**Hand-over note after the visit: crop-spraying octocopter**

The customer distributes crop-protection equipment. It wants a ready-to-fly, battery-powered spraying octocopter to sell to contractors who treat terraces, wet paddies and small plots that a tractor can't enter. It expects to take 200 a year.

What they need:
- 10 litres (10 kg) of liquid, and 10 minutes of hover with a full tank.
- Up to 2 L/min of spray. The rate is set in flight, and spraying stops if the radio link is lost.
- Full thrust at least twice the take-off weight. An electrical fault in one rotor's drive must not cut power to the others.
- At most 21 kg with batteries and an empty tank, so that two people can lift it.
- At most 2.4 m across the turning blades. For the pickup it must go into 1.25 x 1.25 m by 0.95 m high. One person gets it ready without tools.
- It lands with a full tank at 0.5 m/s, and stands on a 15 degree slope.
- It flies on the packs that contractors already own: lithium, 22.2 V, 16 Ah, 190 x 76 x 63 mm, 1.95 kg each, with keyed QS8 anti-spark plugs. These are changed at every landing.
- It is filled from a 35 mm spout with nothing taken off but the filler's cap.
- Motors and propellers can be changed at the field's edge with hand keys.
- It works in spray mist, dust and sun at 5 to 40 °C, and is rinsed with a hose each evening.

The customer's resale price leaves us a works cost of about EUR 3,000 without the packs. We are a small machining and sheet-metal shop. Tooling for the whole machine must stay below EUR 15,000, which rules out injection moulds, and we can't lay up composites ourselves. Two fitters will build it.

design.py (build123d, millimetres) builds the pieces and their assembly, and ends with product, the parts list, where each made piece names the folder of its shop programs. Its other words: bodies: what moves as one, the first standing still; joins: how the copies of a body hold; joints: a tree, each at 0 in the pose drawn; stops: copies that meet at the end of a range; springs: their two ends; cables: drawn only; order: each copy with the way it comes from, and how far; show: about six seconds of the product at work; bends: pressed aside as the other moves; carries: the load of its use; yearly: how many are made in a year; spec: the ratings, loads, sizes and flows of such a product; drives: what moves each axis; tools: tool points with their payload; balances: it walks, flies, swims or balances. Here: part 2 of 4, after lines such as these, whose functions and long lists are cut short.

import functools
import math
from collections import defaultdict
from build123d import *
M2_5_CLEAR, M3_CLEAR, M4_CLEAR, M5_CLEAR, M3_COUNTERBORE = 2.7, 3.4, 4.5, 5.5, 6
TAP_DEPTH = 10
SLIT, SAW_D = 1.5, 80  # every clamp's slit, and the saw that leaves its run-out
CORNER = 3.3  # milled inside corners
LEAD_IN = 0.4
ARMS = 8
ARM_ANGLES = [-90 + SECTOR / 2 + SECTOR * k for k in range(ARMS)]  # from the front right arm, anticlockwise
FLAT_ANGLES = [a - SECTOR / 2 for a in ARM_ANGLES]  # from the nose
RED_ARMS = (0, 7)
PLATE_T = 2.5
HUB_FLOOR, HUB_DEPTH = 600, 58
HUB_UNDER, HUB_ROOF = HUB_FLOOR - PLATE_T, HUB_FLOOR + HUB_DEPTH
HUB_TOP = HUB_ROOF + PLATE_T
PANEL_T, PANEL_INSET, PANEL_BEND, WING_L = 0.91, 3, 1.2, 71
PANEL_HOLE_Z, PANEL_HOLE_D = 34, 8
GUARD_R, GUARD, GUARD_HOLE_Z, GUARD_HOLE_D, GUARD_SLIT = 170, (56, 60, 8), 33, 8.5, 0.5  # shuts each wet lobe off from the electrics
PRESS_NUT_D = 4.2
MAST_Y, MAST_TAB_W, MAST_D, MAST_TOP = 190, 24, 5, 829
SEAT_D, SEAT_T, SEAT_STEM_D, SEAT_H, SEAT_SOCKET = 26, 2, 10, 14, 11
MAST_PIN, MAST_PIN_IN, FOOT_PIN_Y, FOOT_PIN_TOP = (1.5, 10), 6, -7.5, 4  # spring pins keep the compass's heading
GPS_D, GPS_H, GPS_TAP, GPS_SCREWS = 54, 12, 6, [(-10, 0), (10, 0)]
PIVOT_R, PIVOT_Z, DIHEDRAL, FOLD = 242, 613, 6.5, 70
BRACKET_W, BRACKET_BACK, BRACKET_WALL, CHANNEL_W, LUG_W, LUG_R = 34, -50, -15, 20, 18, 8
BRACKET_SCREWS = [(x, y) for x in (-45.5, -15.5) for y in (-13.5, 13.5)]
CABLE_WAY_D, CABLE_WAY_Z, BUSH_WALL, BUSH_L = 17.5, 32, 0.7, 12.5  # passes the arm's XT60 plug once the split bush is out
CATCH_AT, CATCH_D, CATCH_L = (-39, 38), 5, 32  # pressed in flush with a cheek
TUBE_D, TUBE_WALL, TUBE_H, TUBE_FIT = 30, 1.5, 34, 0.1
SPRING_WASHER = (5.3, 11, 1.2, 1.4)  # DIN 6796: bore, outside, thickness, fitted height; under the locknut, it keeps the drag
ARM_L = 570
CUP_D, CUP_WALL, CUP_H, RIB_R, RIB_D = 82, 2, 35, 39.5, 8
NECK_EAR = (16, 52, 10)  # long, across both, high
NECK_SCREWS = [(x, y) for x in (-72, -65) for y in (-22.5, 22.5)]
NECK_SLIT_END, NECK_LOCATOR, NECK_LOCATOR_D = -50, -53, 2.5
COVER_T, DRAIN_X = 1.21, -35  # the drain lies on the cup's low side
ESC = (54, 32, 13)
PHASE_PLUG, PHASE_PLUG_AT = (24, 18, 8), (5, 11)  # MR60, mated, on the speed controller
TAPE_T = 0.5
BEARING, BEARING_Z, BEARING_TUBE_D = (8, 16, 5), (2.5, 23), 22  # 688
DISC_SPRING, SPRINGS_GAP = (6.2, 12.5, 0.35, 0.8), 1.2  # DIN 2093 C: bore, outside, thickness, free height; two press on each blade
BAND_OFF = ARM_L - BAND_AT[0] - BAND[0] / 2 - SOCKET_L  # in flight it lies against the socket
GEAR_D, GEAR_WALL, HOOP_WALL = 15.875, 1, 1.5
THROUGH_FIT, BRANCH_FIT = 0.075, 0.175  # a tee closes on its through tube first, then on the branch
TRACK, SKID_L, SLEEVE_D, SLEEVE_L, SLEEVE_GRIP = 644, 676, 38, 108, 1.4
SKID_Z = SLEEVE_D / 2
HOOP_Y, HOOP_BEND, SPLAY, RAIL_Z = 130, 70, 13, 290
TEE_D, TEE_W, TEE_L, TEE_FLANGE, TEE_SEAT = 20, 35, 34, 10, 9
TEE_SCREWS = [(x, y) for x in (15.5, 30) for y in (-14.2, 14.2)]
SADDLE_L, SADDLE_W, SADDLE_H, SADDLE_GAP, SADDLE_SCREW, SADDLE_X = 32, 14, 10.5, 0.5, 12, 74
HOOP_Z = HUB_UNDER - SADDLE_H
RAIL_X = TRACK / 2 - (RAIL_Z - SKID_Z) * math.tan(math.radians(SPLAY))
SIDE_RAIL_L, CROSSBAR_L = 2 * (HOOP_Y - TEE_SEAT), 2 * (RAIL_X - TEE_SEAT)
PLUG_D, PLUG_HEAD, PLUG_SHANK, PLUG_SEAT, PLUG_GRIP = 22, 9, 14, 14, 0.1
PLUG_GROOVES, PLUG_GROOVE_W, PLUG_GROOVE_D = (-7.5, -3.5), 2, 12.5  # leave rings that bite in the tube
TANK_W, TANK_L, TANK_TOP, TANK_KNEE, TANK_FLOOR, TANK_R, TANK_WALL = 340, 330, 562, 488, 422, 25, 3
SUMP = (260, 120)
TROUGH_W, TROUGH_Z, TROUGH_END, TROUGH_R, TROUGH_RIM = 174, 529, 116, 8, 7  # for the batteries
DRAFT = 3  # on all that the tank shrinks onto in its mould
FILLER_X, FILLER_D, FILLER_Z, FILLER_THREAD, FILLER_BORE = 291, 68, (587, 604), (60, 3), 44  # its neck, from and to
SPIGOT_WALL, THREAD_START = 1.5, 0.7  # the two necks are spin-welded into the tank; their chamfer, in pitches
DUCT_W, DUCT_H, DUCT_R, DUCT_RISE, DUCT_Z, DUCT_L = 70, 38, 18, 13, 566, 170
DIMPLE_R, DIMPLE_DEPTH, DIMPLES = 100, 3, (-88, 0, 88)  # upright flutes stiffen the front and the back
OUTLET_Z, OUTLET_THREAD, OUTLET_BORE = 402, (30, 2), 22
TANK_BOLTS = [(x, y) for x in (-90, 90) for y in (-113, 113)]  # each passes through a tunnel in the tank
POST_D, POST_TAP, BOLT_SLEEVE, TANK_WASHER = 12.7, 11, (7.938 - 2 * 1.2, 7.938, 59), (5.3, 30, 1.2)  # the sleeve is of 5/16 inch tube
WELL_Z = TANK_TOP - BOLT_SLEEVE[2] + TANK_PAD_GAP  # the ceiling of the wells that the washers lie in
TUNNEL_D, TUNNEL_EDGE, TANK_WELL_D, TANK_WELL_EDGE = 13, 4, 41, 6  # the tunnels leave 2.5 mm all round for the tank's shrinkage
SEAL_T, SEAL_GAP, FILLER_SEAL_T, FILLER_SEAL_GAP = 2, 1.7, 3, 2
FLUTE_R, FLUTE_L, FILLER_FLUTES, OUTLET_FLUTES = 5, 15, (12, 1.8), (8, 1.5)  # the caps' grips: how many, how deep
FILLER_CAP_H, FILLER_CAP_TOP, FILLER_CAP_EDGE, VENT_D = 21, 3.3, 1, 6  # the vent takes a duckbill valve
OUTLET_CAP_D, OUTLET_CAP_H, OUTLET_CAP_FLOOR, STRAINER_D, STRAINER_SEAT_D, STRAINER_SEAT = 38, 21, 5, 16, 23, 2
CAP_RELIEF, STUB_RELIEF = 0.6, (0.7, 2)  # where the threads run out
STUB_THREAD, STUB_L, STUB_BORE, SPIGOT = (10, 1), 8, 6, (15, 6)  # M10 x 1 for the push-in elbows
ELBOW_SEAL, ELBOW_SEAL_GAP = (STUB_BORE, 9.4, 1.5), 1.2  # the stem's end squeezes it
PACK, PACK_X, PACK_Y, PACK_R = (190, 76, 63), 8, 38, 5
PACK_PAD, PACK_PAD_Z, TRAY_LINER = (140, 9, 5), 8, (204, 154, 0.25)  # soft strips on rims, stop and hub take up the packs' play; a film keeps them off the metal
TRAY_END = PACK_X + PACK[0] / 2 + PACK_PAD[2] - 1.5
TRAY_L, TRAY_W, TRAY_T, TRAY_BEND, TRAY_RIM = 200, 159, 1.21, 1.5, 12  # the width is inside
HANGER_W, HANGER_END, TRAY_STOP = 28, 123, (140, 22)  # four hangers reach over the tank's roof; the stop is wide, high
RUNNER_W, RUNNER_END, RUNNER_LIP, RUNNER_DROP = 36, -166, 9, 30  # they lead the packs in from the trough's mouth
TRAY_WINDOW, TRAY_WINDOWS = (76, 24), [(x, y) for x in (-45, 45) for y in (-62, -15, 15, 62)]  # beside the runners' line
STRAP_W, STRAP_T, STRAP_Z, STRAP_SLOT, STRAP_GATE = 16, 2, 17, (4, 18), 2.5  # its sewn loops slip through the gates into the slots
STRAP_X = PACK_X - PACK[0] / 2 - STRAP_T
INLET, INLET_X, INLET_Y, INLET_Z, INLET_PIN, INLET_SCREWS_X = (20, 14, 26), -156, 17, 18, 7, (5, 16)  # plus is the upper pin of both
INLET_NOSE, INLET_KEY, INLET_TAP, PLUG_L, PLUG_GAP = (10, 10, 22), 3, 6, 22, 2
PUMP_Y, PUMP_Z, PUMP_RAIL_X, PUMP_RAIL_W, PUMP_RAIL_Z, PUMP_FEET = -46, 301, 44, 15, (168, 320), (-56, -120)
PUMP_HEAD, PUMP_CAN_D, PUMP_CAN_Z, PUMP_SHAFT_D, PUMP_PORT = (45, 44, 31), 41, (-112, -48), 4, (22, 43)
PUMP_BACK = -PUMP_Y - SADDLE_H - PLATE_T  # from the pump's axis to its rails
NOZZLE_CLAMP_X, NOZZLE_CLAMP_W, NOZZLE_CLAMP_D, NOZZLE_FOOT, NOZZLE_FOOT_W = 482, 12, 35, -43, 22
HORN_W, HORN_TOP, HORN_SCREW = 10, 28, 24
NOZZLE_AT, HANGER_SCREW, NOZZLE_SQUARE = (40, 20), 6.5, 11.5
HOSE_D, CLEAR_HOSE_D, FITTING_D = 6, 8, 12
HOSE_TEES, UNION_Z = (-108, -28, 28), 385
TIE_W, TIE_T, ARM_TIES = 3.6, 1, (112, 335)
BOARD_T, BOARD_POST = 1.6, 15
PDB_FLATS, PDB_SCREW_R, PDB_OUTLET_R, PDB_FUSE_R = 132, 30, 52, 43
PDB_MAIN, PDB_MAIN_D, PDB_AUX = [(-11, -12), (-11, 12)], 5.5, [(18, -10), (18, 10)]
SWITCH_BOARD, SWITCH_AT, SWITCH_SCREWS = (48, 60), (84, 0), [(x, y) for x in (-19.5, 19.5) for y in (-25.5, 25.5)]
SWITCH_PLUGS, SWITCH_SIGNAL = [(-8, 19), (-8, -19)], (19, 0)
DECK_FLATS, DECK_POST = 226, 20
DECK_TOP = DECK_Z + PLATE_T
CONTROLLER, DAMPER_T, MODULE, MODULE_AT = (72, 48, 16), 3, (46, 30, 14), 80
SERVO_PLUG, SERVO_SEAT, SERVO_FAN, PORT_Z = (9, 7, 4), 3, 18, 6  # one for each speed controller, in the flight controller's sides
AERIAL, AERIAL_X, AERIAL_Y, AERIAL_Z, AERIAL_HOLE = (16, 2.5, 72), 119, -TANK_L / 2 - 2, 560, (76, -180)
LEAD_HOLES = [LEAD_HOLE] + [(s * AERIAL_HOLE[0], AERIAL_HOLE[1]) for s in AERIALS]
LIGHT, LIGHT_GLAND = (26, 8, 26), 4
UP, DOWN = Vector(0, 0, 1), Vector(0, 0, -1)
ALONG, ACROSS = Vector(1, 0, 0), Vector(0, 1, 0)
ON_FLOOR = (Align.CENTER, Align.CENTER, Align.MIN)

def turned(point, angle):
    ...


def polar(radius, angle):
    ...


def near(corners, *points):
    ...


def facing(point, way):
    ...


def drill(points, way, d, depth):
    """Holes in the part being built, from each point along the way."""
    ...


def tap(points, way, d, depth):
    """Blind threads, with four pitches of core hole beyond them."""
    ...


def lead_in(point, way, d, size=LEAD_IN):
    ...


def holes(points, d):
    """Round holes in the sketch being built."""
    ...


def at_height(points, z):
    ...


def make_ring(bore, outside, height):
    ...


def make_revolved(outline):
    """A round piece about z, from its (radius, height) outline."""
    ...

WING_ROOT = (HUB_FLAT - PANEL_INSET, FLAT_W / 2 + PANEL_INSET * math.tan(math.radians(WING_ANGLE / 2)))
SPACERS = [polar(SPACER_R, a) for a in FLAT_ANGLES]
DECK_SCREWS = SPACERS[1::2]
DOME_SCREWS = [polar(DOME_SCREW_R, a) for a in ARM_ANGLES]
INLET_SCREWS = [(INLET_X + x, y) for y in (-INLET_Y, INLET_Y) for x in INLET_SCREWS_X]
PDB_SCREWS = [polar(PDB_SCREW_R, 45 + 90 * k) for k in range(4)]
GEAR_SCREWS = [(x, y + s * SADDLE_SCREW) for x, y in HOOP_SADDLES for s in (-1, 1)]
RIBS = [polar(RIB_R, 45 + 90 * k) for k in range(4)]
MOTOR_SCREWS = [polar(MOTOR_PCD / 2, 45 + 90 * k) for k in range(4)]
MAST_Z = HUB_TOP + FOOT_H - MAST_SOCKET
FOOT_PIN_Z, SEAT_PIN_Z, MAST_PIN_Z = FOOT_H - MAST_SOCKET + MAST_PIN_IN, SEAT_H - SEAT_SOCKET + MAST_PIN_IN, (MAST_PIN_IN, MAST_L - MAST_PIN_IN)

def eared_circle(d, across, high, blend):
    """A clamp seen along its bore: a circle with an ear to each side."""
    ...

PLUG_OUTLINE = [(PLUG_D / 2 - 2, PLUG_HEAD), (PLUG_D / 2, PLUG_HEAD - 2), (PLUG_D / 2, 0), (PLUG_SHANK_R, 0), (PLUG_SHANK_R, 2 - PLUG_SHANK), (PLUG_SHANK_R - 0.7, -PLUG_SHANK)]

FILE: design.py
def make_skid_plug():
    with BuildPart() as plug:
        add(make_revolved([(0, PLUG_HEAD), *PLUG_OUTLINE, (0, -PLUG_SHANK)]))
        with BuildSketch(*[Plane.XY.offset(z) for z in PLUG_GROOVES]):
            Circle(PLUG_D / 2)
            Circle(PLUG_GROOVE_D / 2, mode=Mode.SUBTRACT)
        extrude(amount=-PLUG_GROOVE_W, mode=Mode.SUBTRACT)
    return plug.part


def make_tee_clamp():
    """One tube passes along y, the other ends in the branch along x; four screws draw the slit shut on both."""
    with BuildPart() as tee:
        with BuildSketch(Plane.XZ):
            Circle(TEE_D / 2)
            Rectangle(TEE_D / 2, TEE_D, align=(Align.MIN, Align.CENTER))
        extrude(amount=TEE_W / 2, both=True)
        with BuildSketch(Plane.YZ.offset(TEE_D / 2)):
            add(eared_circle(TEE_D, TEE_W, TEE_FLANGE, CORNER))
        extrude(amount=TEE_L - TEE_D / 2)
        drill([(0, -TEE_W / 2, 0)], ACROSS, GEAR_D + THROUGH_FIT, TEE_W)
        drill([(TEE_SEAT, 0, 0)], ALONG, GEAR_D + BRANCH_FIT, TEE_L)
        lead_in((TEE_L, 0, 0), -ALONG, GEAR_D + BRANCH_FIT)
        for side in (-1, 1):
            lead_in((0, side * TEE_W / 2, 0), ACROSS * -side, GEAR_D + THROUGH_FIT)
        Box(TEE_L, TEE_W, SLIT, align=(Align.MIN, Align.CENTER, Align.CENTER), mode=Mode.SUBTRACT)
        drill(at_height(TEE_SCREWS, 0), UP, M3_CLEAR, TEE_D)
        drill(at_height(TEE_SCREWS, 0), DOWN, 3, TEE_D)
    return tee.part


SADDLE_HOLES = [(0, -SADDLE_SCREW), (0, SADDLE_SCREW)]


def make_saddle(hole=M3_CLEAR):
    """Half of a split clamp. Origin on the tube's axis, which runs along x."""
    with BuildPart() as saddle:
        with BuildSketch(Plane.YZ):
            with Locations((0, SADDLE_GAP)):
                Rectangle(SADDLE_L, SADDLE_H - SADDLE_GAP, align=(Align.CENTER, Align.MIN))
            Circle(GEAR_D / 2, mode=Mode.SUBTRACT)
        extrude(amount=SADDLE_W / 2, both=True)
        drill(at_height(SADDLE_HOLES, 0), UP, hole, SADDLE_H)
    return saddle.part


def make_saddle_cap():
    return make_saddle(hole=3)


# ======== Tank and batteries
def tank_tunnel(wall):
    """Half section of the room round a tank bolt: a well from below for its washer, and a tunnel on up through the roof."""
    lean, low, high = math.tan(math.radians(DRAFT)), TANK_FLOOR - 10, TANK_TOP + 10
    well, waist = TANK_WELL_D / 2 + wall, TUNNEL_D / 2 + wall
    corner, edge = (well, WELL_Z + wall), (waist, WELL_Z + wall)
    with BuildSketch(Plane.XZ) as section:
        Polygon((0, low), (well + (corner[1] - low) * lean, low), corner, edge, (waist + (high - edge[1]) * lean, high), (0, high), align=None)
        fillet(near(section.vertices(), corner), 3 + wall)
        fillet(near(section.vertices(), edge), TUNNEL_EDGE - wall)
    return section.sketch


@functools.cache
def tank_body(wall):
    """The tank's outside (0), or the room inside its wall."""
    core = (TANK_W - 2 * TANK_R, TANK_L - 2 * TANK_R)
    with BuildPart() as tank:
        for z, size in ((TANK_FLOOR + TANK_R, SUMP), (TANK_KNEE, core), (TANK_TOP - TANK_R, core)):
            with BuildSketch(Plane.XY.offset(z)):
                Rectangle(*size)
        loft(ruled=True)
        offset(amount=TANK_R - wall, kind=Kind.ARC)
        with BuildPart() as duct:
            with BuildSketch(Plane(Pos(FILLER_X, 0, DUCT_Z) * Rot(0, -DUCT_RISE, 0))):
                with Locations((-DUCT_L / 2, 0)):
                    SlotCenterToCenter(DUCT_L, DUCT_W - 2 * wall)
            extrude(amount=DUCT_H / 2 - wall, both=True)
            fillet(duct.edges().filter_by(lambda e: e.length > DUCT_H), DUCT_R - wall)
        fillet(tank.edges(Select.NEW), 5 + wall)
        with Locations((FILLER_X, 0, DUCT_Z)):  # a level seat for the filler neck
            Cylinder(FILLER_THREAD[0] / 2 - wall, DUCT_H, align=ON_FLOOR)
        fillet(tank.edges(Select.NEW), 2 + wall)
        split(bisect_by=Plane.XY.offset(FILLER_Z[0] - wall), keep=Keep.BOTTOM)
        with BuildPart(mode=Mode.SUBTRACT) as trough:
            with BuildSketch(Plane.XY.offset(TROUGH_Z - wall)):
                with Locations((TROUGH_END + wall, 0)):
                    Rectangle(TANK_W, TROUGH_W + 2 * wall, align=(Align.MAX, Align.CENTER))
            extrude(amount=TROUGH_W, taper=-DRAFT)
            fillet(trough.edges(), TROUGH_R + wall)
        fillet(tank.edges(Select.NEW), TROUGH_RIM - wall)
        with Locations([(x, s * (TANK_L / 2 + DIMPLE_R - DIMPLE_DEPTH), TANK_KNEE) for x in DIMPLES for s in (-1, 1)]):
            Cylinder(DIMPLE_R + wall, TANK_L, mode=Mode.SUBTRACT)
        with BuildPart(mode=Mode.PRIVATE) as tunnel:
            revolve(tank_tunnel(wall), Axis.Z)
        with Locations(TANK_BOLTS):
            add(tunnel.part, mode=Mode.SUBTRACT)
        fillet(tank.edges(Select.NEW), TANK_WELL_EDGE - wall)
    return tank.part


def make_tank():
    with BuildPart() as tank:
        add(tank_body(0))
        add(tank_body(TANK_WALL), mode=Mode.SUBTRACT)
        drill([(FILLER_X, 0, FILLER_Z[0])], DOWN, FILLER_BORE, 2 * TANK_WALL)
        drill([(0, 0, TANK_FLOOR)], UP, OUTLET_BORE, 2 * TANK_WALL)
    return tank.part


def tank_neck(thread, hole, length):
    """Origin on the tank's skin, the mouth toward +z."""
    r, bore, start = thread[0] / 2, hole / 2 - SPIGOT_WALL, THREAD_START * thread[1]
    return make_revolved([(bore, -TANK_WALL), (hole / 2, -TANK_WALL), (hole / 2, 0), (r, 0), (r, length - start), (r - start, length), (bore, length)])


def make_filler_neck():
    return tank_neck(FILLER_THREAD, FILLER_BORE, FILLER_Z[1] - FILLER_Z[0])


def make_outlet_neck():
    return tank_neck(OUTLET_THREAD, OUTLET_BORE, TANK_FLOOR - OUTLET_Z)


def flute_centres(d, flutes):
    count, depth = flutes
    return [polar(d / 2 - depth + FLUTE_R, 360 / count * k) for k in range(count)]


def make_filler_cap():
    """Origin in the middle of its top, which lies on z = 0; the thread opens toward +z."""
    r, (d, pitch) = FILLER_D / 2, FILLER_THREAD
    relief = FILLER_CAP_TOP + 2 * pitch
    with BuildPart() as cap:
        add(make_revolved([(0, 0), (r - FILLER_CAP_EDGE, 0), (r, FILLER_CAP_EDGE), (r, FILLER_CAP_H), (d / 2, FILLER_CAP_H), (d / 2, relief), (d / 2 + CAP_RELIEF, relief), (d / 2 + CAP_RELIEF, FILLER_CAP_TOP), (0, FILLER_CAP_TOP)]))
        drill([(0, 0, 0)], UP, VENT_D, FILLER_CAP_H)
        drill(at_height(flute_centres(FILLER_D, FILLER_FLUTES), 0), UP, 2 * FLUTE_R, FLUTE_L)
    return cap.part


def make_vent_valve():
    """Lets air in as the tank drains, and no liquid out. In the filler cap's frame; its lips are drawn shut."""
    r, wall = VENT_D / 2, FILLER_CAP_TOP
    return make_revolved([(r - 1.2, -1), (r + 1.5, -1), (r + 1.5, 0), (r, 0), (r, wall), (r + 0.7, wall), (r - 0.3, wall + 2), (0.6, wall + 8), (0, wall + 8), (0, wall + 7), (r - 1.2, wall + 2)])


def make_outlet_cap():
    r, (d, pitch), stub, seat = OUTLET_CAP_D / 2, OUTLET_THREAD, STUB_THREAD[0] / 2, OUTLET_CAP_FLOOR - STRAINER_SEAT
    relief, shoulder, end = OUTLET_CAP_FLOOR + 2 * pitch, -SPIGOT[1], -SPIGOT[1] - STUB_L
    root, neck = stub - STUB_RELIEF[0], shoulder - STUB_RELIEF[1]
    with BuildPart() as cap:
        add(make_revolved([
            (STUB_BORE / 2, end), (root, end), (stub, end + STUB_RELIEF[0]), (stub, neck), (root, neck), (root, shoulder), (SPIGOT[0] / 2, shoulder), (SPIGOT[0] / 2, 0),
            (r, 0), (r, OUTLET_CAP_H), (d / 2, OUTLET_CAP_H), (d / 2, relief), (d / 2 + CAP_RELIEF, relief), (d / 2 + CAP_RELIEF, OUTLET_CAP_FLOOR),
            (STRAINER_SEAT_D / 2, OUTLET_CAP_FLOOR), (STRAINER_SEAT_D / 2, seat), (STUB_BORE / 2, seat)]))
        drill(at_height(flute_centres(OUTLET_CAP_D, OUTLET_FLUTES), 0), UP, 2 * FLUTE_R, FLUTE_L)
    return cap.part


def make_filler_seal():
    return make_ring(FILLER_BORE - 2 * SPIGOT_WALL, FILLER_THREAD[0] - 1, FILLER_SEAL_T)


def make_outlet_seal():
    return make_ring(OUTLET_BORE - 2 * SPIGOT_WALL, OUTLET_THREAD[0] - 1, SEAL_T)


def make_strainer():
    """The outlet's seal lies over its flange."""
    r, flange = STRAINER_D / 2, STRAINER_SEAT_D / 2 - 0.1
    with BuildPart() as strainer:
        add(make_revolved([(r - 1, 0), (flange, 0), (flange, STRAINER_SEAT), (r, STRAINER_SEAT), (r, 36), (0, 36), (0, 35), (r - 1, 35)]))
        with Locations((0, 0, 20)):  # windows of the mesh
            with PolarLocations(r, 6):
                Box(4, 5, 28, mode=Mode.SUBTRACT)
    return strainer.part


POST_L = HUB_UNDER - TANK_TOP - TRAY_T


def make_tank_post():
    with BuildPart() as post:
        Cylinder(POST_D / 2, POST_L, align=ON_FLOOR)
        chamfer(post.edges().filter_by(GeomType.CIRCLE), LEAD_IN)
        tap([(0, 0, 0)], UP, 5, POST_TAP)
        tap([(0, 0, POST_L)], DOWN, 5, POST_TAP)
    return post.part


def make_bolt_sleeve():
    """Takes the bolt's clamping force past the plastic."""
    return make_ring(*BOLT_SLEEVE)


def bent_strip(plane, *corners):
    """The section of the tray's sheet, from the corners of its middle line."""
    with BuildSketch(plane) as section:
        with BuildLine():
            FilletPolyline(*corners, radius=TRAY_BEND + TRAY_T / 2)
        trace(line_width=TRAY_T)
    return section.sketch


def strap_slot():
    """In a hanger at the tray's mouth; y is up from the strap's middle."""
    with BuildSketch() as slot:
        with Locations((STRAP_X, 0)):
            RectangleRounded(*STRAP_SLOT, 1, align=(Align.MIN, Align.CENTER))
            Rectangle(TRAY_L, STRAP_GATE, align=(Align.MAX, Align.CENTER))
    return slot.sketch


def make_battery_tray():
    """A channel that lies in the trough and is clamped to the tank posts by four hangers. Origin under its floor."""
    mid, side, roof, stop = TRAY_T / 2, (TRAY_W + TRAY_T) / 2, TANK_TOP - TROUGH_Z + TRAY_T / 2, TRAY_END + TRAY_T / 2
    lip = Vector(RUNNER_END, mid) + Vector(*polar(RUNNER_LIP, 180 + RUNNER_DROP))
    with BuildPart() as tray:
        extrude(bent_strip(Plane.YZ, (-HANGER_END, roof), (-side, roof), (-side, mid), (side, mid), (side, roof), (HANGER_END, roof)), TRAY_L / 2, both=True)
        with Locations((0, 0, TRAY_RIM)):
            Box(TRAY_L - 2 * HANGER_W, TANK_L, TANK_L, align=ON_FLOOR, mode=Mode.SUBTRACT)
        extrude(bent_strip(Plane.XZ, (0, mid), (stop, mid), (stop, TRAY_STOP[1])), TRAY_STOP[0] / 2, both=True)
        for y in (-PACK_Y, PACK_Y):
            extrude(bent_strip(Plane.XZ.offset(y), (0, mid), (RUNNER_END, mid), (lip.X, lip.Y)), RUNNER_W / 2, both=True)
        with BuildSketch():
            with Locations(TRAY_WINDOWS):
                RectangleRounded(*TRAY_WINDOW, 5)
            with Locations(TANK_BOLTS):
                Circle(M5_CLEAR / 2)
        extrude(amount=TANK_L, mode=Mode.SUBTRACT)
        with BuildSketch(Plane.XZ):
            with Locations((0, STRAP_Z)):
                add(strap_slot())
        extrude(amount=TANK_L, both=True, mode=Mode.SUBTRACT)
    return tray.part


def make_battery():
    with BuildPart() as pack:
        Box(*PACK, align=ON_FLOOR)
        fillet(pack.edges(), PACK_R)
    return pack.part


def make_battery_strap():
    """Two halves, each looped on a hanger, close over the packs' ends and press them against the tray's stop; drawn as one"""
    bar = (STRAP_X + TRAY_L / 2, TRAY_T)
    with BuildPart() as strap:
        with BuildSketch():
            with Locations((STRAP_X, 0)):
                Rectangle(STRAP_T, TRAY_W, align=(Align.MIN, Align.CENTER))
            with Locations([(STRAP_X - bar[0] / 2, s * (TRAY_W + TRAY_T) / 2) for s in (-1, 1)]):
                RectangleRounded(bar[0] + 2 * STRAP_T, bar[1] + 2 * STRAP_T, STRAP_T)
                Rectangle(*bar, mode=Mode.SUBTRACT)
        extrude(amount=STRAP_W / 2, both=True)
    return strap.part


def inlet_key(grow=0):
    """The plug's nose: bevelled at the plus pin, so that it enters one way only."""
    with BuildSketch(Plane.YZ) as nose:
        with Locations((0, INLET_Z)):
            Rectangle(INLET_NOSE[1] + grow, INLET_NOSE[2] + grow)
        chamfer(nose.vertices().group_by(Axis.Y)[-1], INLET_KEY)
    return nose.sketch


def make_battery_socket():
    """Stands on its foot; origin under its mouth, which opens to -x."""
    with BuildPart() as socket:
        Box(INLET[0], INLET[1], INLET_Z + INLET[2] / 2, align=(Align.MIN, Align.CENTER, Align.MIN))
        extrude(inlet_key(), INLET_NOSE[0], dir=ALONG, mode=Mode.SUBTRACT)
        drill([(x, 0, 0) for x in INLET_SCREWS_X], UP, 3, INLET_TAP)
    return socket.part


def make_battery_plug():
    with BuildPart() as plug:
        extrude(inlet_key(0.04), INLET_NOSE[0], both=True)
        with Locations((-PLUG_GAP, 0, INLET_Z)):
            Box(PLUG_L, INLET[1], INLET[2], align=(Align.MAX, Align.CENTER, Align.CENTER))
    return plug.part


# ======== Pump, bought as a unit
def make_pump_head():
    w, deep, half = PUMP_HEAD
    with BuildPart() as head:
        with BuildSketch():
            RectangleRounded(w, deep, 4)
        extrude(amount=half, both=True)
        with BuildSketch(Plane.XY.offset(-half - 5)):
            RectangleRounded(68, deep, 14)
        extrude(amount=18)
        Cylinder(PUMP_PORT[0] / 2, 2 * PUMP_PORT[1], rotation=(0, 90, 0))
        with Locations([(x, -deep / 2, z) for x in (-17, 17) for z in (22, 0, -22)] + [(0, -deep / 2, 22)]):
            Cylinder(2.8, 5, rotation=(90, 0, 0))  # screw heads
        with Locations((0, 8 - deep / 2, -6)):
            Cylinder(11, 40)  # valve chest
        for side in (-1, 1):
            drill([(side * PUMP_PORT[1], 0, 0)], ALONG * -side, CLEAR_HOSE_D, PUMP_PORT[1] - 4)
            drill([(side * 9, 0, 0)], DOWN, 6, half)
        drill([(0, 0, -half - 5)], UP, 32, 8)
        drill([(0, 0, -half - 5)], UP, 38, 1.2)  # squeezes the diaphragm's rim by a fifth
    return head.part


def make_pump_switch():
    with BuildPart() as switch:
        with BuildSketch(Plane.XY.offset(PUMP_HEAD[2])):
            RectangleRounded(PUMP_HEAD[0], 38, 4)
        extrude(amount=11)
        with BuildSketch(Plane.XY.offset(PUMP_HEAD[2])):
            RectangleRounded(30, 26, 4)
        extrude(amount=15)
        with Locations((0, 0, PUMP_HEAD[2])):
            Cylinder(1.5, 23, align=ON_FLOOR)  # sets the pressure
    return switch.part


def make_pump_diaphragm():
    z = -PUMP_HEAD[2] - 5
    return make_revolved([(0, z), (18.5, z), (18.5, z + 1.5), (8, z + 1.5), (6, z + 3), (0, z + 3)])


def make_pump_frame():
    top, r = -PUMP_HEAD[2] - 5, PUMP_CAN_D / 2
    with BuildPart() as frame:
        with Locations((0, 0, PUMP_CAN_Z[1])):
            Cylinder(r + 3, top - PUMP_CAN_Z[1], align=ON_FLOOR)
        with BuildSketch(Plane.XZ.offset(-PUMP_BACK + 5)):
            high, low = PUMP_FEET
            half = [(30, top - 4), (PUMP_RAIL_X + 4, high + 5), (PUMP_RAIL_X + 4, high - 5), (29, high - 9), (29, low + 10), (PUMP_RAIL_X + 4, low + 5), (PUMP_RAIL_X + 4, low - 6), (27, low - 12), (25, low - 22), (15, low - 22), (13, low - 14)]
            Polygon(*[(-x, z) for x, z in half], *half[::-1], align=None)
        extrude(amount=3)
        with Locations((0, r, (top + PUMP_CAN_Z[1]) / 2 - 2)):
            Box(24, PUMP_BACK - r - 6, top - PUMP_CAN_Z[1] - 4, align=(Align.CENTER, Align.MIN, Align.CENTER))
        feet = [(s * PUMP_RAIL_X, PUMP_BACK, z) for s in (-1, 1) for z in PUMP_FEET]
        with Locations([facing(p, -ACROSS) for p in feet]):
            Cylinder(8.5, 10, align=ON_FLOOR)
        drill(feet, -ACROSS, M4_CLEAR, 10)
        drill([(0, 0, top)], DOWN, 32, top - PUMP_CAN_Z[1])
    return frame.part


def make_pump_motor():
    (low, high), r, shaft = PUMP_CAN_Z, PUMP_CAN_D / 2, PUMP_SHAFT_D / 2 + 0.03
    return make_revolved([
        (0, low - 4), (6, low - 4), (6, low), (r - 1.5, low), (r, low + 1.5), (r, high), (shaft, high), (shaft, high - 5), (r - 1.5, high - 5),
        (r - 1.5, high - 12), (r - 5.5, high - 12), (r - 5.5, low + 18), (r - 1.5, low + 18), (r - 1.5, low + 4), (shaft, low + 4), (shaft, low - 2), (0, low - 2)])


def make_pump_rotor():
    (low, high), shaft = PUMP_CAN_Z, PUMP_SHAFT_D / 2
    with BuildPart() as rotor:
        add(make_revolved([(0, low - 1.9), (shaft, low - 1.9), (shaft, low + 6), (5, low + 6), (5, low + 15), (14.5, low + 19), (14.5, high - 13), (4, high - 9), (4, high - 5.1), (shaft, high - 5.1), (shaft, high + 4), (0, high + 4)]))
        with Locations((1.5, 0, high + 2)):
            Cylinder(9, 9.9, align=ON_FLOOR)  # eccentric with its wobble plate
    return rotor.part


def make_pump_rail():
    """Origin on the crossbar's axis; y is up."""
    with BuildPart() as rail:
        with BuildSketch():
            with Locations((0, sum(PUMP_RAIL_Z) / 2 - RAIL_Z)):
                RectangleRounded(PUMP_RAIL_W, PUMP_RAIL_Z[1] - PUMP_RAIL_Z[0], 1.5)
            holes(SADDLE_HOLES, M3_CLEAR)
            holes([(0, PUMP_Z + z - RAIL_Z) for z in PUMP_FEET], M4_CLEAR)
        extrude(amount=PLATE_T)
    return rail.part


# ======== Nozzles and hose fittings
HANGER_SCREWS = [(0, -HANGER_SCREW), (0, HANGER_SCREW)]


def nozzle_clamp_side():
    r = NOZZLE_CLAMP_D / 2
    with BuildSketch(Plane.YZ) as side:
        Circle(r)
        Rectangle(HORN_W, HORN_TOP, align=(Align.CENTER, Align.MIN))
        Rectangle(NOZZLE_FOOT_W, -NOZZLE_FOOT, align=(Align.CENTER, Align.MAX))
        fillet([v for v in side.vertices() if abs(math.hypot(v.X, v.Y) - r) < 0.01 and abs(v.Y) > 1], CORNER)
        Circle((TUBE_D + TUBE_FIT) / 2, mode=Mode.SUBTRACT)
        with Locations((0, -r - 5)):
            SlotOverall(NOZZLE_FOOT_W - 6, 7, mode=Mode.SUBTRACT)
    return side.sketch


def make_nozzle_clamp():
    with BuildPart() as clamp:
        extrude(nozzle_clamp_side(), NOZZLE_CLAMP_W / 2, both=True)
        Box(NOZZLE_CLAMP_W, SLIT, HORN_TOP, align=ON_FLOOR, mode=Mode.SUBTRACT)
        for side in (-1, 1):
            lead_in((side * NOZZLE_CLAMP_W / 2, 0, 0), ALONG * -side, TUBE_D + TUBE_FIT)
        drill([(0, 0, HORN_SCREW)], ACROSS, M3_CLEAR, HORN_W)
        drill([(0, 0, HORN_SCREW)], -ACROSS, 3, HORN_W)
        tap(at_height(HANGER_SCREWS, NOZZLE_FOOT), UP, 3, TAP_DEPTH)
    return clamp.part


def make_nozzle_hanger():
    x, y = NOZZLE_AT
    with BuildPart() as hanger:
        with BuildSketch() as plan:
            Polygon((-6, -12), (8, -12), (x + 11, y - 9), (x + 11, y + 11), (x - 8, y + 11), (-6, 12), align=None)
            fillet(plan.vertices(), 5)
            holes(HANGER_SCREWS, M3_CLEAR)
            with Locations(NOZZLE_AT):  # clocks the nozzle's fan
                RectangleRounded(NOZZLE_SQUARE + 0.1, NOZZLE_SQUARE + 0.1, 2, mode=Mode.SUBTRACT)
        extrude(amount=PLATE_T / 2, both=True)
    return hanger.part


NOZZLE_L, NOZZLE_CAP_H, NUT_T, PORT_DROP, PORT_L = 50, 24, 5, 13.5, 20
NOZZLE_STEM = PLATE_T + NUT_T + STUB_L


def make_nozzle_body():
    """Origin under the hanger; the anti-drip valve points to +x."""
    stem = STUB_THREAD[0] / 2
    with BuildPart() as body:
        add(make_revolved([(0, NOZZLE_STEM), (stem, NOZZLE_STEM), (stem, 0), (14, 0), (14, -3), (9, -3), (9, -7), (14, -7), (14, -10), (9, -10), (9, -19), (11, -21), (11, -NOZZLE_L), (9, -NOZZLE_L), (9, -NOZZLE_L - 10), (0, -NOZZLE_L - 10)]))
        with BuildSketch():
            RectangleRounded(NOZZLE_SQUARE, NOZZLE_SQUARE, 2)
        extrude(amount=PLATE_T - 0.3)
        with Locations(facing((0, 0, -33), ALONG)):
            Cylinder(10, 14, align=ON_FLOOR)
        with Locations(facing((13, 0, -33), ALONG)):
            Cylinder(15, 16, align=ON_FLOOR)
            Cylinder(9, 25, align=ON_FLOOR)
        drill([(0, 0, NOZZLE_STEM)], DOWN, STUB_BORE, 2 * NOZZLE_L)
    return body.part


def make_nozzle_cap():
    with BuildPart() as cap:
        add(make_revolved([(9, 0), (14, 0), (13.5, -14), (11, -20), (7, -20), (6, -NOZZLE_CAP_H), (0.5, -NOZZLE_CAP_H), (3, -18), (3, -10), (9, -10)]))
        with PolarLocations(13, 6):
            Box(4, 2.5, 17, align=(Align.CENTER, Align.CENTER, Align.MAX))  # grips
        with Locations((0, 0, -NOZZLE_CAP_H)):
            Box(1.2, 14, 3, mode=Mode.SUBTRACT)  # the slot that spreads the fan
    return cap.part


def make_elbow():
    """Screws tight onto an M10 x 1 stem that enters at z = 0; its port, which points to +x, swivels. Drawn as one piece"""
    with BuildPart() as elbow:
        Cylinder(7.5, PORT_DROP + FITTING_D / 2 + 0.5, align=ON_FLOOR)
        with Locations(facing((0, 0, PORT_DROP), ALONG)):
            Cylinder(FITTING_D / 2, PORT_L, align=ON_FLOOR)
        drill([(0, 0, 0)], UP, STUB_THREAD[0], STUB_L + ELBOW_SEAL_GAP)
        drill([(0, 0, 0)], UP, STUB_BORE, PORT_DROP + 3.5)
        drill([(0, 0, PORT_DROP)], ALONG, STUB_BORE, PORT_L)
    return elbow.part


def make_elbow_seal():
    with BuildPart() as seal:
        with Locations((0, 0, STUB_L + ELBOW_SEAL_GAP - ELBOW_SEAL[2])):
            add(make_ring(*ELBOW_SEAL))
    return seal.part


def make_elbow_connector(hose):
    with BuildPart() as connector:
        with BuildSketch(Plane.YZ.offset(PORT_L)):
            with Locations((0, PORT_DROP)):
                RegularPolygon(FITTING_D / 2, 6, major_radius=False)
                Circle(hose / 2, mode=Mode.SUBTRACT)
        extrude(amount=12)
    return connector.part


def make_release_ring(hose):
    with BuildPart() as ring:
        with BuildSketch(Plane.YZ.offset(PORT_L + 12)):
            with Locations((0, PORT_DROP)):
                Circle(FITTING_D / 2 + 1)
                Circle(hose / 2, mode=Mode.SUBTRACT)
        extrude(amount=4)
    return ring.part


FITTING_REACH = 19


def make_hose_tee():
    with BuildPart() as tee:
        Cylinder(FITTING_D / 2, 2 * FITTING_REACH, rotation=(0, 90, 0))
        with Locations(facing((0, 0, 0), ACROSS)):
            Cylinder(FITTING_D / 2 - 0.5, FITTING_REACH, align=ON_FLOOR)
        drill([(-FITTING_REACH, 0, 0)], ALONG, HOSE_D, 2 * FITTING_REACH)
        drill([(0, 0, 0)], ACROSS, HOSE_D - 0.5, FITTING_REACH)
    return tee.part


def make_hose_union():
    with BuildPart() as union:
        Cylinder(FITTING_D / 2, 2 * FITTING_REACH, rotation=(0, 90, 0))
        drill([(-FITTING_REACH, 0, 0)], ALONG, HOSE_D, 2 * FITTING_REACH)
        drill([(-FITTING_REACH, 0, 0)], ALONG, CLEAR_HOSE_D, FITTING_REACH - 2)
    return union.part


def make_tie(tube_d, hose_d):
    """A cable tie round a tube along x and what lies under it."""
    def loop(grow):
        big, small, apart = tube_d / 2 + grow, hose_d / 2 + grow, (tube_d + hose_d) / 2
        y, z = polar(1, -math.degrees(math.asin((big - small) / apart)))
        with BuildSketch() as outline:
            Circle(big)
            with Locations((0, -apart)):
                Circle(small)
            Polygon((big * y, big * z), (-big * y, big * z), (-small * y, small * z - apart), (small * y, small * z - apart), align=None)
        return outline.sketch
    with BuildPart() as tie:
        with BuildSketch(Plane.YZ):
            add(loop(TIE_T))
            with Locations((0, -tube_d / 2 - hose_d - 2)):
                Rectangle(5, 3.5)
            add(loop(0), mode=Mode.SUBTRACT)
        extrude(amount=TIE_W / 2, both=True)
    return tie.part


# ======== Electrics
def xt30_pins(points):
    holes([(x + s * XT30_PITCH / 2, y) for x, y in points for s in (-1, 1)], 1.8)


def make_distribution_board():
    with BuildPart() as board:
        with BuildSketch():
            RegularPolygon(PDB_FLATS / 2, ARMS, major_radius=False)
            holes(PDB_SCREWS, 3.2)
            holes(PDB_MAIN, PDB_MAIN_D)
            holes([turned((PDB_OUTLET_R, s * XT60_PITCH / 2), a) for a in ARM_ANGLES for s in (-1, 1)], 2.7)
            xt30_pins(PDB_AUX)
        extrude(amount=BOARD_T)
    return board.part


def make_pump_switch_board():
    with BuildPart() as board:
        with BuildSketch():
            Rectangle(*SWITCH_BOARD)
            holes(SWITCH_SCREWS, 3.2)
            xt30_pins(SWITCH_PLUGS)
        extrude(amount=BOARD_T)
    return board.part


def make_case(length, width, height, edge=2):
    """A bought module in its case, a pad or a plug."""
    with BuildPart() as case:
        with BuildSketch():
            RectangleRounded(length, width, edge)
        extrude(amount=height)
    return case.part

XT60, XT60_PITCH, XT30, XT30_PITCH, SIGNAL_PLUG = (32, 15.6, 8.2), 7.2, (10.2, 5.2, 20), 5, (5.8, 9.9, 10)  # socket and plug, mated


def make_arm_plug():
    """XT60PW socket with the arm's plug in it. Origin between the pins."""
    with BuildPart() as plug:
        with BuildSketch(Plane.YZ.offset(-2)) as section:
            Rectangle(XT60[1], XT60[2], align=(Align.CENTER, Align.MIN))
            chamfer(section.vertices().group_by(Axis.X)[-1], 2.5)  # its key
        extrude(amount=XT60[0])
    return plug.part


SERVO_PORTS = [Plane((math.copysign(CONTROLLER[0] / 2 - SERVO_SEAT, x), y, PORT_Z), x_dir=(x, 0, 0), z_dir=UP).location for x, y in (polar(SERVO_FAN, a) for a in ARM_ANGLES)]


def make_servo_plug(grow=0.04):
    """Origin on its nose; the lead leaves to +x."""
    with BuildPart() as plug:
        with BuildSketch(Plane.YZ) as section:
            Rectangle(SERVO_PLUG[1] + grow, SERVO_PLUG[2] + grow)
            chamfer(section.vertices().group_by(Axis.Y)[-1], 1)  # its key
        extrude(amount=SERVO_PLUG[0])
    return plug.part


def make_flight_controller():
    with BuildPart() as controller:
        add(make_case(*CONTROLLER))
        with Locations(SERVO_PORTS):
            add(make_servo_plug(grow=0), mode=Mode.SUBTRACT)
    return controller.part


def make_gps():
    r = GPS_D / 2
    with BuildPart() as gps:
        Cylinder(r, GPS_H, align=ON_FLOOR)
        fillet(gps.edges().group_by(Axis.Z)[-1], 6)
        fillet(gps.edges().group_by(Axis.Z)[0], 3)
        drill(at_height(GPS_SCREWS, 0), UP, 2.5, GPS_TAP)
    return gps.part


def make_status_light():
    with BuildPart() as light:
        with BuildSketch():
            RectangleRounded(LIGHT[0], LIGHT[2], 3)
        extrude(amount=LIGHT[1])
        with Locations((0, 0, LIGHT[1] - 5)):
            Sphere(6.5, arc_size1=30, align=None)  # lens
        Cylinder(PANEL_HOLE_D / 2 - 0.15, LIGHT_GLAND, align=(Align.CENTER, Align.CENTER, Align.MAX))  # takes its lead through the panel
    return light.part


def make_aerial():
    with BuildPart() as aerial:
        add(make_case(*AERIAL, edge=0.8))
        drill([(0, 0, AERIAL[2])], DOWN, 1.5, 12)  # its lead
    return aerial.part


def make_cable_bush():
    """Split, so that it closes up to pass its barb and can be taken off the leads."""
    r, bore = CABLE_WAY_D / 2, CABLE_WAY_D / 2 - BUSH_WALL
    with BuildPart() as bush:
        add(make_revolved([(bore + 0.5, -1), (r + 0.7, -1), (r + 0.7, 0), (r, 0), (r, BUSH_L), (r + 0.4, BUSH_L), (r - 0.2, BUSH_L + 1.5), (bore, BUSH_L + 1.5), (bore, -0.5)]))
        Box(CABLE_WAY_D, 2.6, 3 * BUSH_L, align=(Align.MIN, Align.CENTER, Align.CENTER), mode=Mode.SUBTRACT)
    return bush.part


def make_grommet(hole, bore, wall):
    r, half = hole / 2, wall / 2
    side = [(r, half), (r + 1, half), (r + 1, half + 0.7), (r, half + 1.5), (bore / 2, half + 1.5)]
    return make_revolved(side + [(x, -z) for x, z in side[::-1]])


def make_inline_plug():
    with BuildPart() as plug:
        Box(28, 4.5, 7)
    return plug.part


# ======== Standard parts
def make_screw(head, d, length):
    """ISO 4762 cap screw or ISO 7380 button screw; origin under the head."""
    tip = [(0, -length), (0.38 * d, -length), (d / 2, 0.12 * d - length), (d / 2, 0)]
    with BuildPart() as screw:
        if head == "Cap":
            r, high, key = {3: 2.75, 5: 4.25}[d], d, {3: 2.5, 5: 4}[d]
            add(make_revolved([*tip, (r, 0), (r, 0.9 * high), (0.9 * r, high), (0, high)]))
        else:
            r, high, key = 0.95 * d, 0.55 * d, {2.5: 1.5, 3: 2, 4: 2.5, 5: 3}[d]
            add(make_revolved([*tip, (r, 0), (r, 0.15 * high), (0.91 * r, 0.4 * high), (0.45 * r, high), (0, high)]))
        with BuildSketch(Plane.XY.offset(high)):
            RegularPolygon(key / 2, 6, major_radius=False)
        extrude(amount=-0.55 * high, mode=Mode.SUBTRACT)
    return screw.part


SHOULDER_SCREWS = {4: (3, 7, 7, 3, 2), 6: (5, 9.5, 10, 4.5, 3)}  # ISO 7379: thread and its length, head and its height, key


def make_shoulder_screw(d, grip):
    """The shoulder is f9."""
    m, length, head, high, key = SHOULDER_SCREWS[d]
    r, end = d / 2 - 0.015, -grip - length
    with BuildPart() as screw:
        add(make_revolved([(0, end), (m / 2 - 0.5, end), (m / 2, end + 0.5), (m / 2, -grip), (r, -grip), (r, 0), (head / 2, 0), (head / 2, high - 0.5), (head / 2 - 0.5, high), (0, high)]))
        with BuildSketch(Plane.XY.offset(high)):
            RegularPolygon(key / 2, 6, major_radius=False)
        extrude(amount=-0.55 * high, mode=Mode.SUBTRACT)
    return screw.part


def make_nut(d, flats, high, collar=0):
    with BuildPart() as nut:
        with BuildSketch():
            RegularPolygon(flats / 2, 6, major_radius=False)
        extrude(amount=high)
        if collar:
            with Locations((0, 0, high)):
                Cone(0.47 * flats, 0.4 * flats, collar, align=ON_FLOOR)
        drill([(0, 0, 0)], UP, d, high + collar)
    return nut.part


def make_deck_post():
    with BuildPart() as post:
        with BuildSketch():
            RegularPolygon(2.75, 6, major_radius=False)
        extrude(amount=DECK_POST)
        Cylinder(1.5, 8, align=(Align.CENTER, Align.CENTER, Align.MAX))
        drill([(0, 0, DECK_POST)], DOWN, 3, 8)
    return post.part


def make_dowel(d, length):
    c = d / 10
    return make_revolved([(0, 0), (d / 2 - c, 0), (d / 2, c), (d / 2, length - c), (d / 2 - c, length), (0, length)])


def make_disc_springs():
    """A pair back to back, at its free height; drawn as one piece"""
    bore, outside, t, high = DISC_SPRING
    half = [(bore / 2, high - t), (outside / 2, 0), (outside / 2, t)]
    return make_revolved([*half, (bore / 2 + 0.3, high), *[(r, 2 * high - z) for r, z in half[::-1]]])


def make_spring_washer():
    """As fitted; its rim stands on z = 0."""
    bore, outside, t, high = SPRING_WASHER
    return make_revolved([(bore / 2, high - t), (outside / 2 - 0.5, 0), (outside / 2, 0), (outside / 2, t), (bore / 2 + 0.5, high), (bore / 2, high)])


def make_press_nut():
    return make_revolved([(1.5, -1.5), (PRESS_NUT_D / 2, -1.5), (PRESS_NUT_D / 2, 0), (2.8, 0), (2.8, 1.5), (1.5, 1.5)])


# ======== Where every copy stands, what it moves with, and how it goes in
PLACES, WHERE, BODIES = defaultdict(list), {}, {"frame": []}
JOINS, JOINTS, STOPS, SPRINGS, BENDS, DRIVES, CABLES = [], [], [], [], [], [], []
FLIP = Rot(180, 0, 0)
HANDS = {f"rotor {k + 1}": 1 if k % 2 else -1 for k in range(ARMS)}  # 1: anticlockwise from above
STATIONS = [Rot(0, 0, a) for a in ARM_ANGLES]
ARM_FRAMES = [station * Pos(PIVOT_R, 0, PIVOT_Z) * Rot(0, -DIHEDRAL, 0) for station in STATIONS]
CUP_FRAMES = [arm * Pos(ARM_L, 0, TUBE_H) for arm in ARM_FRAMES]
PDB_TOP, SWITCH_TOP = HUB_FLOOR + BOARD_POST + BOARD_T, DECK_TOP + BOARD_POST + BOARD_T
OUTLET_CAP_Z = OUTLET_Z - SEAL_GAP - OUTLET_CAP_FLOOR
PACK_Z = TROUGH_Z + TRAY_T + TRAY_LINER[2]
HOSE_Z = HOOP_Z - (GEAR_D + FITTING_D) / 2
UNION = Plane((-TRACK / 2 + (UNION_Z - SKID_Z) * math.tan(math.radians(SPLAY)), HOOP_Y, UNION_Z), x_dir=ALONG.rotate(Axis.Y, SPLAY - 90), z_dir=UP.rotate(Axis.Y, SPLAY - 90)).location
INLINE_PLUG = Plane((-68, -181, 518), x_dir=(-1, 0, -1), z_dir=(-1, 0, 1)).location


def spot(frame, point=(0, 0, 0)):
    return [round(v, 4) for v in (frame * Pos(*point)).position]


def heading(frame, way):
    return [round(v, 6) for v in (frame * Pos(*way)).position - frame.position]


def place(piece, *frames, body="frame"):
    """New copies of a piece; gives their names."""
    names = [f"{piece}-{len(PLACES[piece]) + n + 1}" for n in range(len(frames))]
    PLACES[piece] += frames
    WHERE.update(zip(names, frames))
    BODIES.setdefault(body, []).extend(names)
    return names


def join(how, names, to):
    JOINS.extend([name, other, how] for name, other in zip(names, to * len(names) if len(to) == 1 else to))
    return names


def put(names, way=UP, travel=40, frame=Location()):
    return [{"put": names, "from": heading(frame, way), "travel": travel}]


def each(names, way=UP, travel=40):
    """A step for each copy, along a way of its own frame."""
    return [step for name in names for step in put([name], way, travel, WHERE[name])]


def aside(name, steps, way=UP, travel=40, frame=Location(), path=None):
    return [{"group": name, "steps": steps}, *([{"put": ["@" + name], "path": path}] if path else put(["@" + name], way, travel, frame))]


def screws(size, points, way, frame=Location(), body="frame"):
    """Screws that enter at these points along the way, and the step that drives them."""
    names = place(size, *[frame * facing(p, -Vector(way)) for p in points], body=body)
    return put(names, -Vector(way), int(size.rpartition("x")[2]) + 3, frame)


def hinge(name, on, frame, axis, **more):
    JOINTS.append({"name": name, "type": "hinge", "on": on, "moves": name, "at": spot(frame), "axis": heading(frame, axis), **more})


def coloured(piece, k):
    return ("Red " if k in RED_ARMS else "Black ") + piece


def hub_floor():
    lower = place("Lower plate", Pos(0, 0, HUB_UNDER))
    brackets = place("Hinge bracket", *[station * Pos(PIVOT_R, 0, PIVOT_Z) for station in STATIONS])
    catches = join("press", place("Catch pin", *[WHERE[b] * facing((CATCH_AT[0], BRACKET_W / 2 - CATCH_L, CATCH_AT[1]), ACROSS) for b in brackets]), brackets)
    pump_hole, *aerial_holes = [Pos(p) for p in at_height(LEAD_HOLES, HUB_UNDER + PLATE_T / 2)]
    steps = [{"put": lower}, *put(join("snap", place("Pump lead grommet", pump_hole) + place("Aerial grommet", *aerial_holes), lower), DOWN, 10)]
    for k, (bracket, catch) in enumerate(zip(brackets, catches)):
        mouth = Plane((BRACKET_WALL + BUSH_L, 0, CABLE_WAY_Z), x_dir=UP, z_dir=-ALONG).location
        bush = join("snap", place("Cable bush", WHERE[bracket] * mouth), [bracket])
        bearings = join("press", place("Pivot bush", *[WHERE[bracket] * facing((0, s * LUG_W / 2, 0), ACROSS * s) for s in (-1, 1)]), [bracket])
        steps += aside(f"bracket {k + 1}", [{"put": [bracket]}, *each(bush, DOWN), *each([catch], travel=BRACKET_W), *each(bearings, travel=16)])
    steps += put(place("Hub spacer", *[Pos(x, y, HUB_FLOOR) for x, y in SPACERS]))
    steps += screws("Button screw M3x10", at_height([turned((PIVOT_R + x, y), a) for a in ARM_ANGLES for x, y in BRACKET_SCREWS] + SPACERS, HUB_UNDER), UP)
    steps += put(place("Board post", *[Pos(x, y, HUB_FLOOR) for x, y in PDB_SCREWS]))
    steps += put(place("Battery socket", *[Pos(INLET_X, y, HUB_FLOOR) for y in (-INLET_Y, INLET_Y)]))
    steps += screws("Button screw M3x10", at_height(PDB_SCREWS, HUB_UNDER), UP) + screws("Button screw M3x8", at_height(INLET_SCREWS, HUB_UNDER), UP)
    steps += put(place("Tank post", *[Pos(x, y, HUB_UNDER - POST_L) for x, y in TANK_BOLTS]), DOWN) + screws("Button screw M5x12", at_height(TANK_BOLTS, HUB_FLOOR), DOWN)
    board = place("Distribution board", Pos(0, 0, PDB_TOP - BOARD_T))
    plugs = place("Arm plug", *[station * Pos(PDB_OUTLET_R, 0, PDB_TOP) for station in STATIONS]) + place("Small plug", *[Pos(x, y, PDB_TOP) for x, y in PDB_AUX])
    steps += aside("distribution", [{"put": board}, *put(join("solder", plugs, board))])
    return steps + screws("Button screw M3x8", at_height(PDB_SCREWS, PDB_TOP), DOWN)


def elbow(name, frame, body="frame"):
    return [part for piece in (name, name + " seal", name + " connector", name + " ring") for part in place(piece, frame, body=body)]


def tank():
    shell = place("Tank", Location())
    steps = [{"put": shell}, *each(join("weld", place("Filler neck", Pos(FILLER_X, 0, FILLER_Z[0])) + place("Outlet neck", Pos(0, 0, TANK_FLOOR) * FLIP), shell))]  # spin-welded
    outlet = place("Outlet cap", Pos(0, 0, OUTLET_CAP_Z))
    strainer = place("Strainer", Pos(0, 0, OUTLET_CAP_Z + OUTLET_CAP_FLOOR - STRAINER_SEAT))
    steps += aside("outlet", [{"put": outlet}, *put(strainer), *put(place("Outlet seal", Pos(0, 0, OUTLET_Z - SEAL_GAP)))], DOWN, 50)
    steps += put(elbow("Outlet elbow", Pos(0, 0, OUTLET_CAP_Z - SPIGOT[1]) * FLIP), DOWN)
    cap = Pos(FILLER_X, 0, FILLER_Z[1] + FILLER_SEAL_GAP + FILLER_CAP_TOP) * FLIP
    lid = place("Filler cap", cap)
    steps += aside("filler cap", [{"put": lid}, *put(join("snap", place("Vent valve", cap), lid)), *put(place("Filler seal", cap * Pos(0, 0, FILLER_CAP_TOP)), DOWN)])
    tray = place("Battery tray", Pos(0, 0, TROUGH_Z))
    walls = [Plane((x, y, TROUGH_Z + PACK_PAD_Z), x_dir=(y, x, 0), z_dir=(-x, -y, 0)).location for x, y in ((0, -TRAY_W / 2), (0, TRAY_W / 2), (TRAY_END, 0))]
    pads = join("glue", place("Tray liner", Pos((TRAY_LINER[0] - TRAY_L) / 2, 0, TROUGH_Z + TRAY_T)) + place("Battery pad", *walls), tray)
    steps = aside("tank", steps + aside("tray", [{"put": tray}, *each(pads, travel=20)], travel=50), DOWN, 100)
    steps = put(join("glue", place("Battery pad", *[Pos(0, s * PACK_Y, HUB_UNDER) * FLIP for s in (-1, 1)]), ["Lower plate-1"]), DOWN) + steps
    foot = TANK_TOP - BOLT_SLEEVE[2]
    for piece, z in (("Bolt sleeve", foot), ("Tank pad", foot), ("Tank washer", foot - TANK_WASHER[2])):
        steps += put(place(piece, *[Pos(p) for p in at_height(TANK_BOLTS, z)]), DOWN, 130)
    return steps + screws("Cap screw M5x70", at_height(TANK_BOLTS, foot - TANK_WASHER[2]), UP)


def tee_clamp(origin, branch, heads):
    return place("Tee clamp", Plane(origin, x_dir=branch, z_dir=heads).location)


def tighten(tees):
    return [step for tee in tees for step in screws("Cap screw M3x10", at_height(TEE_SCREWS, TEE_FLANGE / 2), DOWN, WHERE[tee])]


def saddles(frame, tube):
    """A saddle on one side of the tube, and its tapped cap on the other."""
    return join("clamp", place("Saddle", frame), tube), join("clamp", place("Saddle cap", frame * FLIP), tube)


def landing_gear():
    up_leg = {s: UP.rotate(Axis.Y, -s * SPLAY) for s in (-1, 1)}
    outward = {s: (ALONG * s).rotate(Axis.Y, -s * SPLAY) for s in (-1, 1)}
    hoops = dict(zip((-1, 1), place("Hoop", Pos(0, -HOOP_Y, HOOP_Z), Pos(0, HOOP_Y, HOOP_Z))))
    rails = dict(zip((-1, 1), place("Side rail", *[facing((s * RAIL_X, -SIDE_RAIL_L / 2, RAIL_Z), ACROSS) for s in (-1, 1)])))
    crossbar = place("Crossbar", facing((-CROSSBAR_L / 2, 0, RAIL_Z), ALONG))
    ladder, hoop_steps, tees = [{"put": crossbar}], {}, []
    for s in (-1, 1):
        tee = tee_clamp((s * RAIL_X, 0, RAIL_Z), ALONG * -s, UP)
        join("clamp", crossbar + [rails[s]], tee)
        ladder += put(tee, ALONG * s) + put([rails[s]], ACROSS, SIDE_RAIL_L) + tighten(tee)
    for end, hoop in hoops.items():
        hoop_steps[end] = [{"put": [hoop]}]
        for s in (-1, 1):
            tee = tee_clamp((s * RAIL_X, end * HOOP_Y, RAIL_Z), ACROSS * -end, outward[s])
            join("clamp", [hoop, rails[s]], tee)
            saddle, cap = saddles(Pos(s * SADDLE_X, end * HOOP_Y, HOOP_Z), [hoop])
            hoop_steps[end] += put(tee, -up_leg[s], 300) + put(saddle) + put(cap, DOWN)
            tees += tee
    steps = aside("front hoop", hoop_steps[-1], path=[[0, 0, -3], [0, -140, 0]]) + aside("ladder", ladder, ACROSS, 300)
    steps += aside("rear hoop", hoop_steps[1], path=[[0, 28, 0], [0, 0, -3], [0, 120, 0]])
    steps += screws("Button screw M3x20", at_height(GEAR_SCREWS, HUB_FLOOR), DOWN) + tighten(tees)
    for s in (-1, 1):
        axis = facing((s * TRACK / 2, 0, SKID_Z), ACROSS)
        skid = place("Skid", axis * Pos(0, 0, -SKID_L / 2))
        sleeve = lambda middle: join("press", place("Skid sleeve", axis * Pos(0, 0, middle - SLEEVE_L / 2)), skid)
        built, tees = [{"put": skid}, *put(sleeve(0), ACROSS, 400)], []
        for end, hoop in hoops.items():
            tee = tee_clamp((s * TRACK / 2, end * HOOP_Y, SKID_Z), up_leg[s], outward[s])
            join("clamp", skid + [hoop], tee)
            plug = join("press", place("Skid plug", facing((s * TRACK / 2, end * SKID_L / 2, SKID_Z), ACROSS * end)), skid)
            built += put(tee, ACROSS * end, 240) + put(sleeve(end * (SKID_L - SLEEVE_L) / 2), ACROSS * end, 120) + put(plug, ACROSS * end)
            tees += tee
        steps += aside(("left" if s < 0 else "right") + " skid", built, -up_leg[s]) + tighten(tees)
    return steps


def pump():
    steps, at = [], Pos(0, PUMP_Y, PUMP_Z)
    for s in (-1, 1):
        frame = Plane((s * PUMP_RAIL_X, 0, RAIL_Z), x_dir=ALONG, z_dir=-ACROSS).location
        saddle, cap = saddles(frame, ["Crossbar-1"])
        steps += each(saddle + cap + place("Pump rail", frame * Pos(0, 0, SADDLE_H))) + screws("Button screw M3x20", at_height(SADDLE_HOLES, SADDLE_H + PLATE_T), DOWN, frame)
    unit = [part for piece in ("Pump frame", "Pump motor", "Pump head", "Pump diaphragm", "Pressure switch") for part in place(piece, at)] + place("Pump rotor", at, body="pump")
    feet = [(s * PUMP_RAIL_X, z) for s in (-1, 1) for z in PUMP_FEET]
    hinge("pump", "frame", at, UP)
    DRIVES.append({"joint": "pump", "by": ["Pump motor-1", "Pump rotor-1"], "rated": 0.1, "peak": 0.2, "speed": 3000 * 6})
    steps += put(unit, -ACROSS, 80) + screws("Button screw M4x20", [(x, PUMP_BACK - 10, z) for x, z in feet], ACROSS, at)
    return steps + put(place("Locknut M4", *[at * facing((x, PUMP_BACK + PLATE_T, z), ACROSS) for x, z in feet]), ACROSS, 12)


def mast():
    foot, rod, seat = place("Mast foot", Pos(0, MAST_Y, HUB_TOP)), place("Mast", Pos(0, MAST_Y, MAST_Z)), place("Mast seat", Pos(0, MAST_Y, MAST_TOP) * FLIP)
    join("glue", rod + seat, foot + rod)  # epoxy
    across = [facing((-MAST_PIN[1] / 2, MAST_Y, MAST_Z + z), ALONG) for z in MAST_PIN_Z]
    pins = join("press", place("Mast pin", Pos(0, MAST_Y + FOOT_PIN_Y, HUB_TOP + FOOT_PIN_TOP) * FLIP, *across), foot + foot + seat)
    steps = [{"put": foot}, *put(rod), *put(seat), *each(pins, travel=12), *put(place("Satellite antenna", Pos(0, MAST_Y, MAST_TOP)))]
    steps += screws("Button screw M2.5x6", at_height(GPS_SCREWS, MAST_TOP - SEAT_T), UP, Pos(0, MAST_Y, 0))
    return aside("mast", steps) + screws("Button screw M4x8", [(0, MAST_Y, HUB_ROOF)], UP)


def hub_roof():
    """Goes on once the arms are pinned and plugged in."""
    kinds = {-90: "End panel", 90: "End panel", 180: "Inlet panel"}
    walls = [name for a in FLAT_ANGLES for name in place(kinds.get(a, "Side panel"), Rot(0, 0, a) * Pos(0, 0, HUB_FLOOR))]
    guards = join("glue", place("Splash guard", *[station * Plane((GUARD_R, 0, HUB_FLOOR), x_dir=ACROSS, z_dir=ALONG).location for station in STATIONS]), ["Lower plate-1"])
    upper = place("Upper plate", Pos(0, 0, HUB_ROOF))
    nuts = join("press", place("Press nut", *[Pos(x, y, HUB_ROOF) * FLIP for x, y in DOME_SCREWS]), upper)
    steps = put(walls, travel=100) + put(guards, travel=100) + aside("upper plate", [{"put": upper}, *put(nuts, DOWN), *mast()], travel=50)
    steps += screws("Button screw M3x10", at_height([turned((PIVOT_R + x, y), a) for a in ARM_ANGLES for x, y in BRACKET_SCREWS] + SPACERS[::2], HUB_TOP), DOWN)
    light = place("Status light", facing((0, -WING_ROOT[0] - PANEL_T / 2, HUB_FLOOR + PANEL_HOLE_Z), -ACROSS))
    steps += put(join("snap", place("Panel grommet", facing((0, WING_ROOT[0], HUB_FLOOR + PANEL_HOLE_Z), ACROSS)), ["End panel-2"]), ACROSS, 10)
    return steps + put(join("glue", light, walls[:1]), -ACROSS) + put(place("Deck post", *[Pos(x, y, HUB_TOP) for x, y in DECK_SCREWS]))  # the light is on foam tape


def drive(k):
    """Motor, cup and speed controller of one arm."""
    cup, arm, rotor = CUP_FRAMES[k], f"arm {k + 1}", f"rotor {k + 1}"
    on = lambda piece, *frames, body=arm: place(piece, *[cup * f for f in frames], body=body)
    foot, floor = Pos(0, 0, CUP_H / 2 + PLATE_T), -CUP_H / 2
    races = [foot * Pos(0, 0, z) for z in BEARING_Z]
    stator, bell = on("Motor stator", foot), on("Motor bell", foot, body=rotor)
    motor = on("Motor base", foot) + stator + on("Motor winding", foot) + on("Motor bearing outer ring", *races)
    motor += bell + on("Motor magnets", foot, body=rotor) + on("Motor bearing inner ring", *races, body=rotor)
    hinge(rotor, arm, cup * foot, UP, after={f"band {k + 1}": BAND_OFF})
    DRIVES.append({"joint": rotor, "by": stator + bell, "rated": 1.4, "peak": 2.3, "speed": 5400 * 6})
    shell = join("clamp", on(coloured("motor cup", k), Location()), [f"Arm tube-{k + 1}"])
    cover, tape, esc = on("Cup cover", Pos(0, 0, floor - COVER_T)), on("Thermal tape", Pos(0, 0, floor)), on("Speed controller", Pos(0, 0, floor + TAPE_T))
    join("glue", tape + esc, cover + tape)
    esc += on("Phase plug", Pos(*PHASE_PLUG_AT, floor + TAPE_T + ESC[2]))
    top = [{"put": motor}, *put(on("Motor plate", Pos(0, 0, CUP_H / 2)), DOWN, frame=cup), *screws("Button screw M4x8", at_height(MOTOR_SCREWS, CUP_H / 2), UP, cup, arm)]
    steps = [{"put": shell}, *aside(f"cover {k + 1}", [{"put": cover}, *each(tape), *put(esc, frame=cup)], DOWN, frame=cup), *screws("Button screw M3x10", at_height(RIBS, floor - COVER_T), UP, cup, arm)]
    steps += aside(f"motor {k + 1}", top, frame=cup) + screws("Button screw M3x10", at_height(RIBS, CUP_H / 2 + PLATE_T), DOWN, cup, arm)  # plugged in on its way down
    steps = aside(f"drive {k + 1}", steps, ALONG, 50, cup) + screws("Button screw M2.5x4", [(NECK_LOCATOR, 0, CUP_H / 2)], DOWN, cup, arm)
    return steps + screws("Cap screw M3x10", at_height(NECK_SCREWS, NECK_EAR[2] / 2), DOWN, cup, arm)
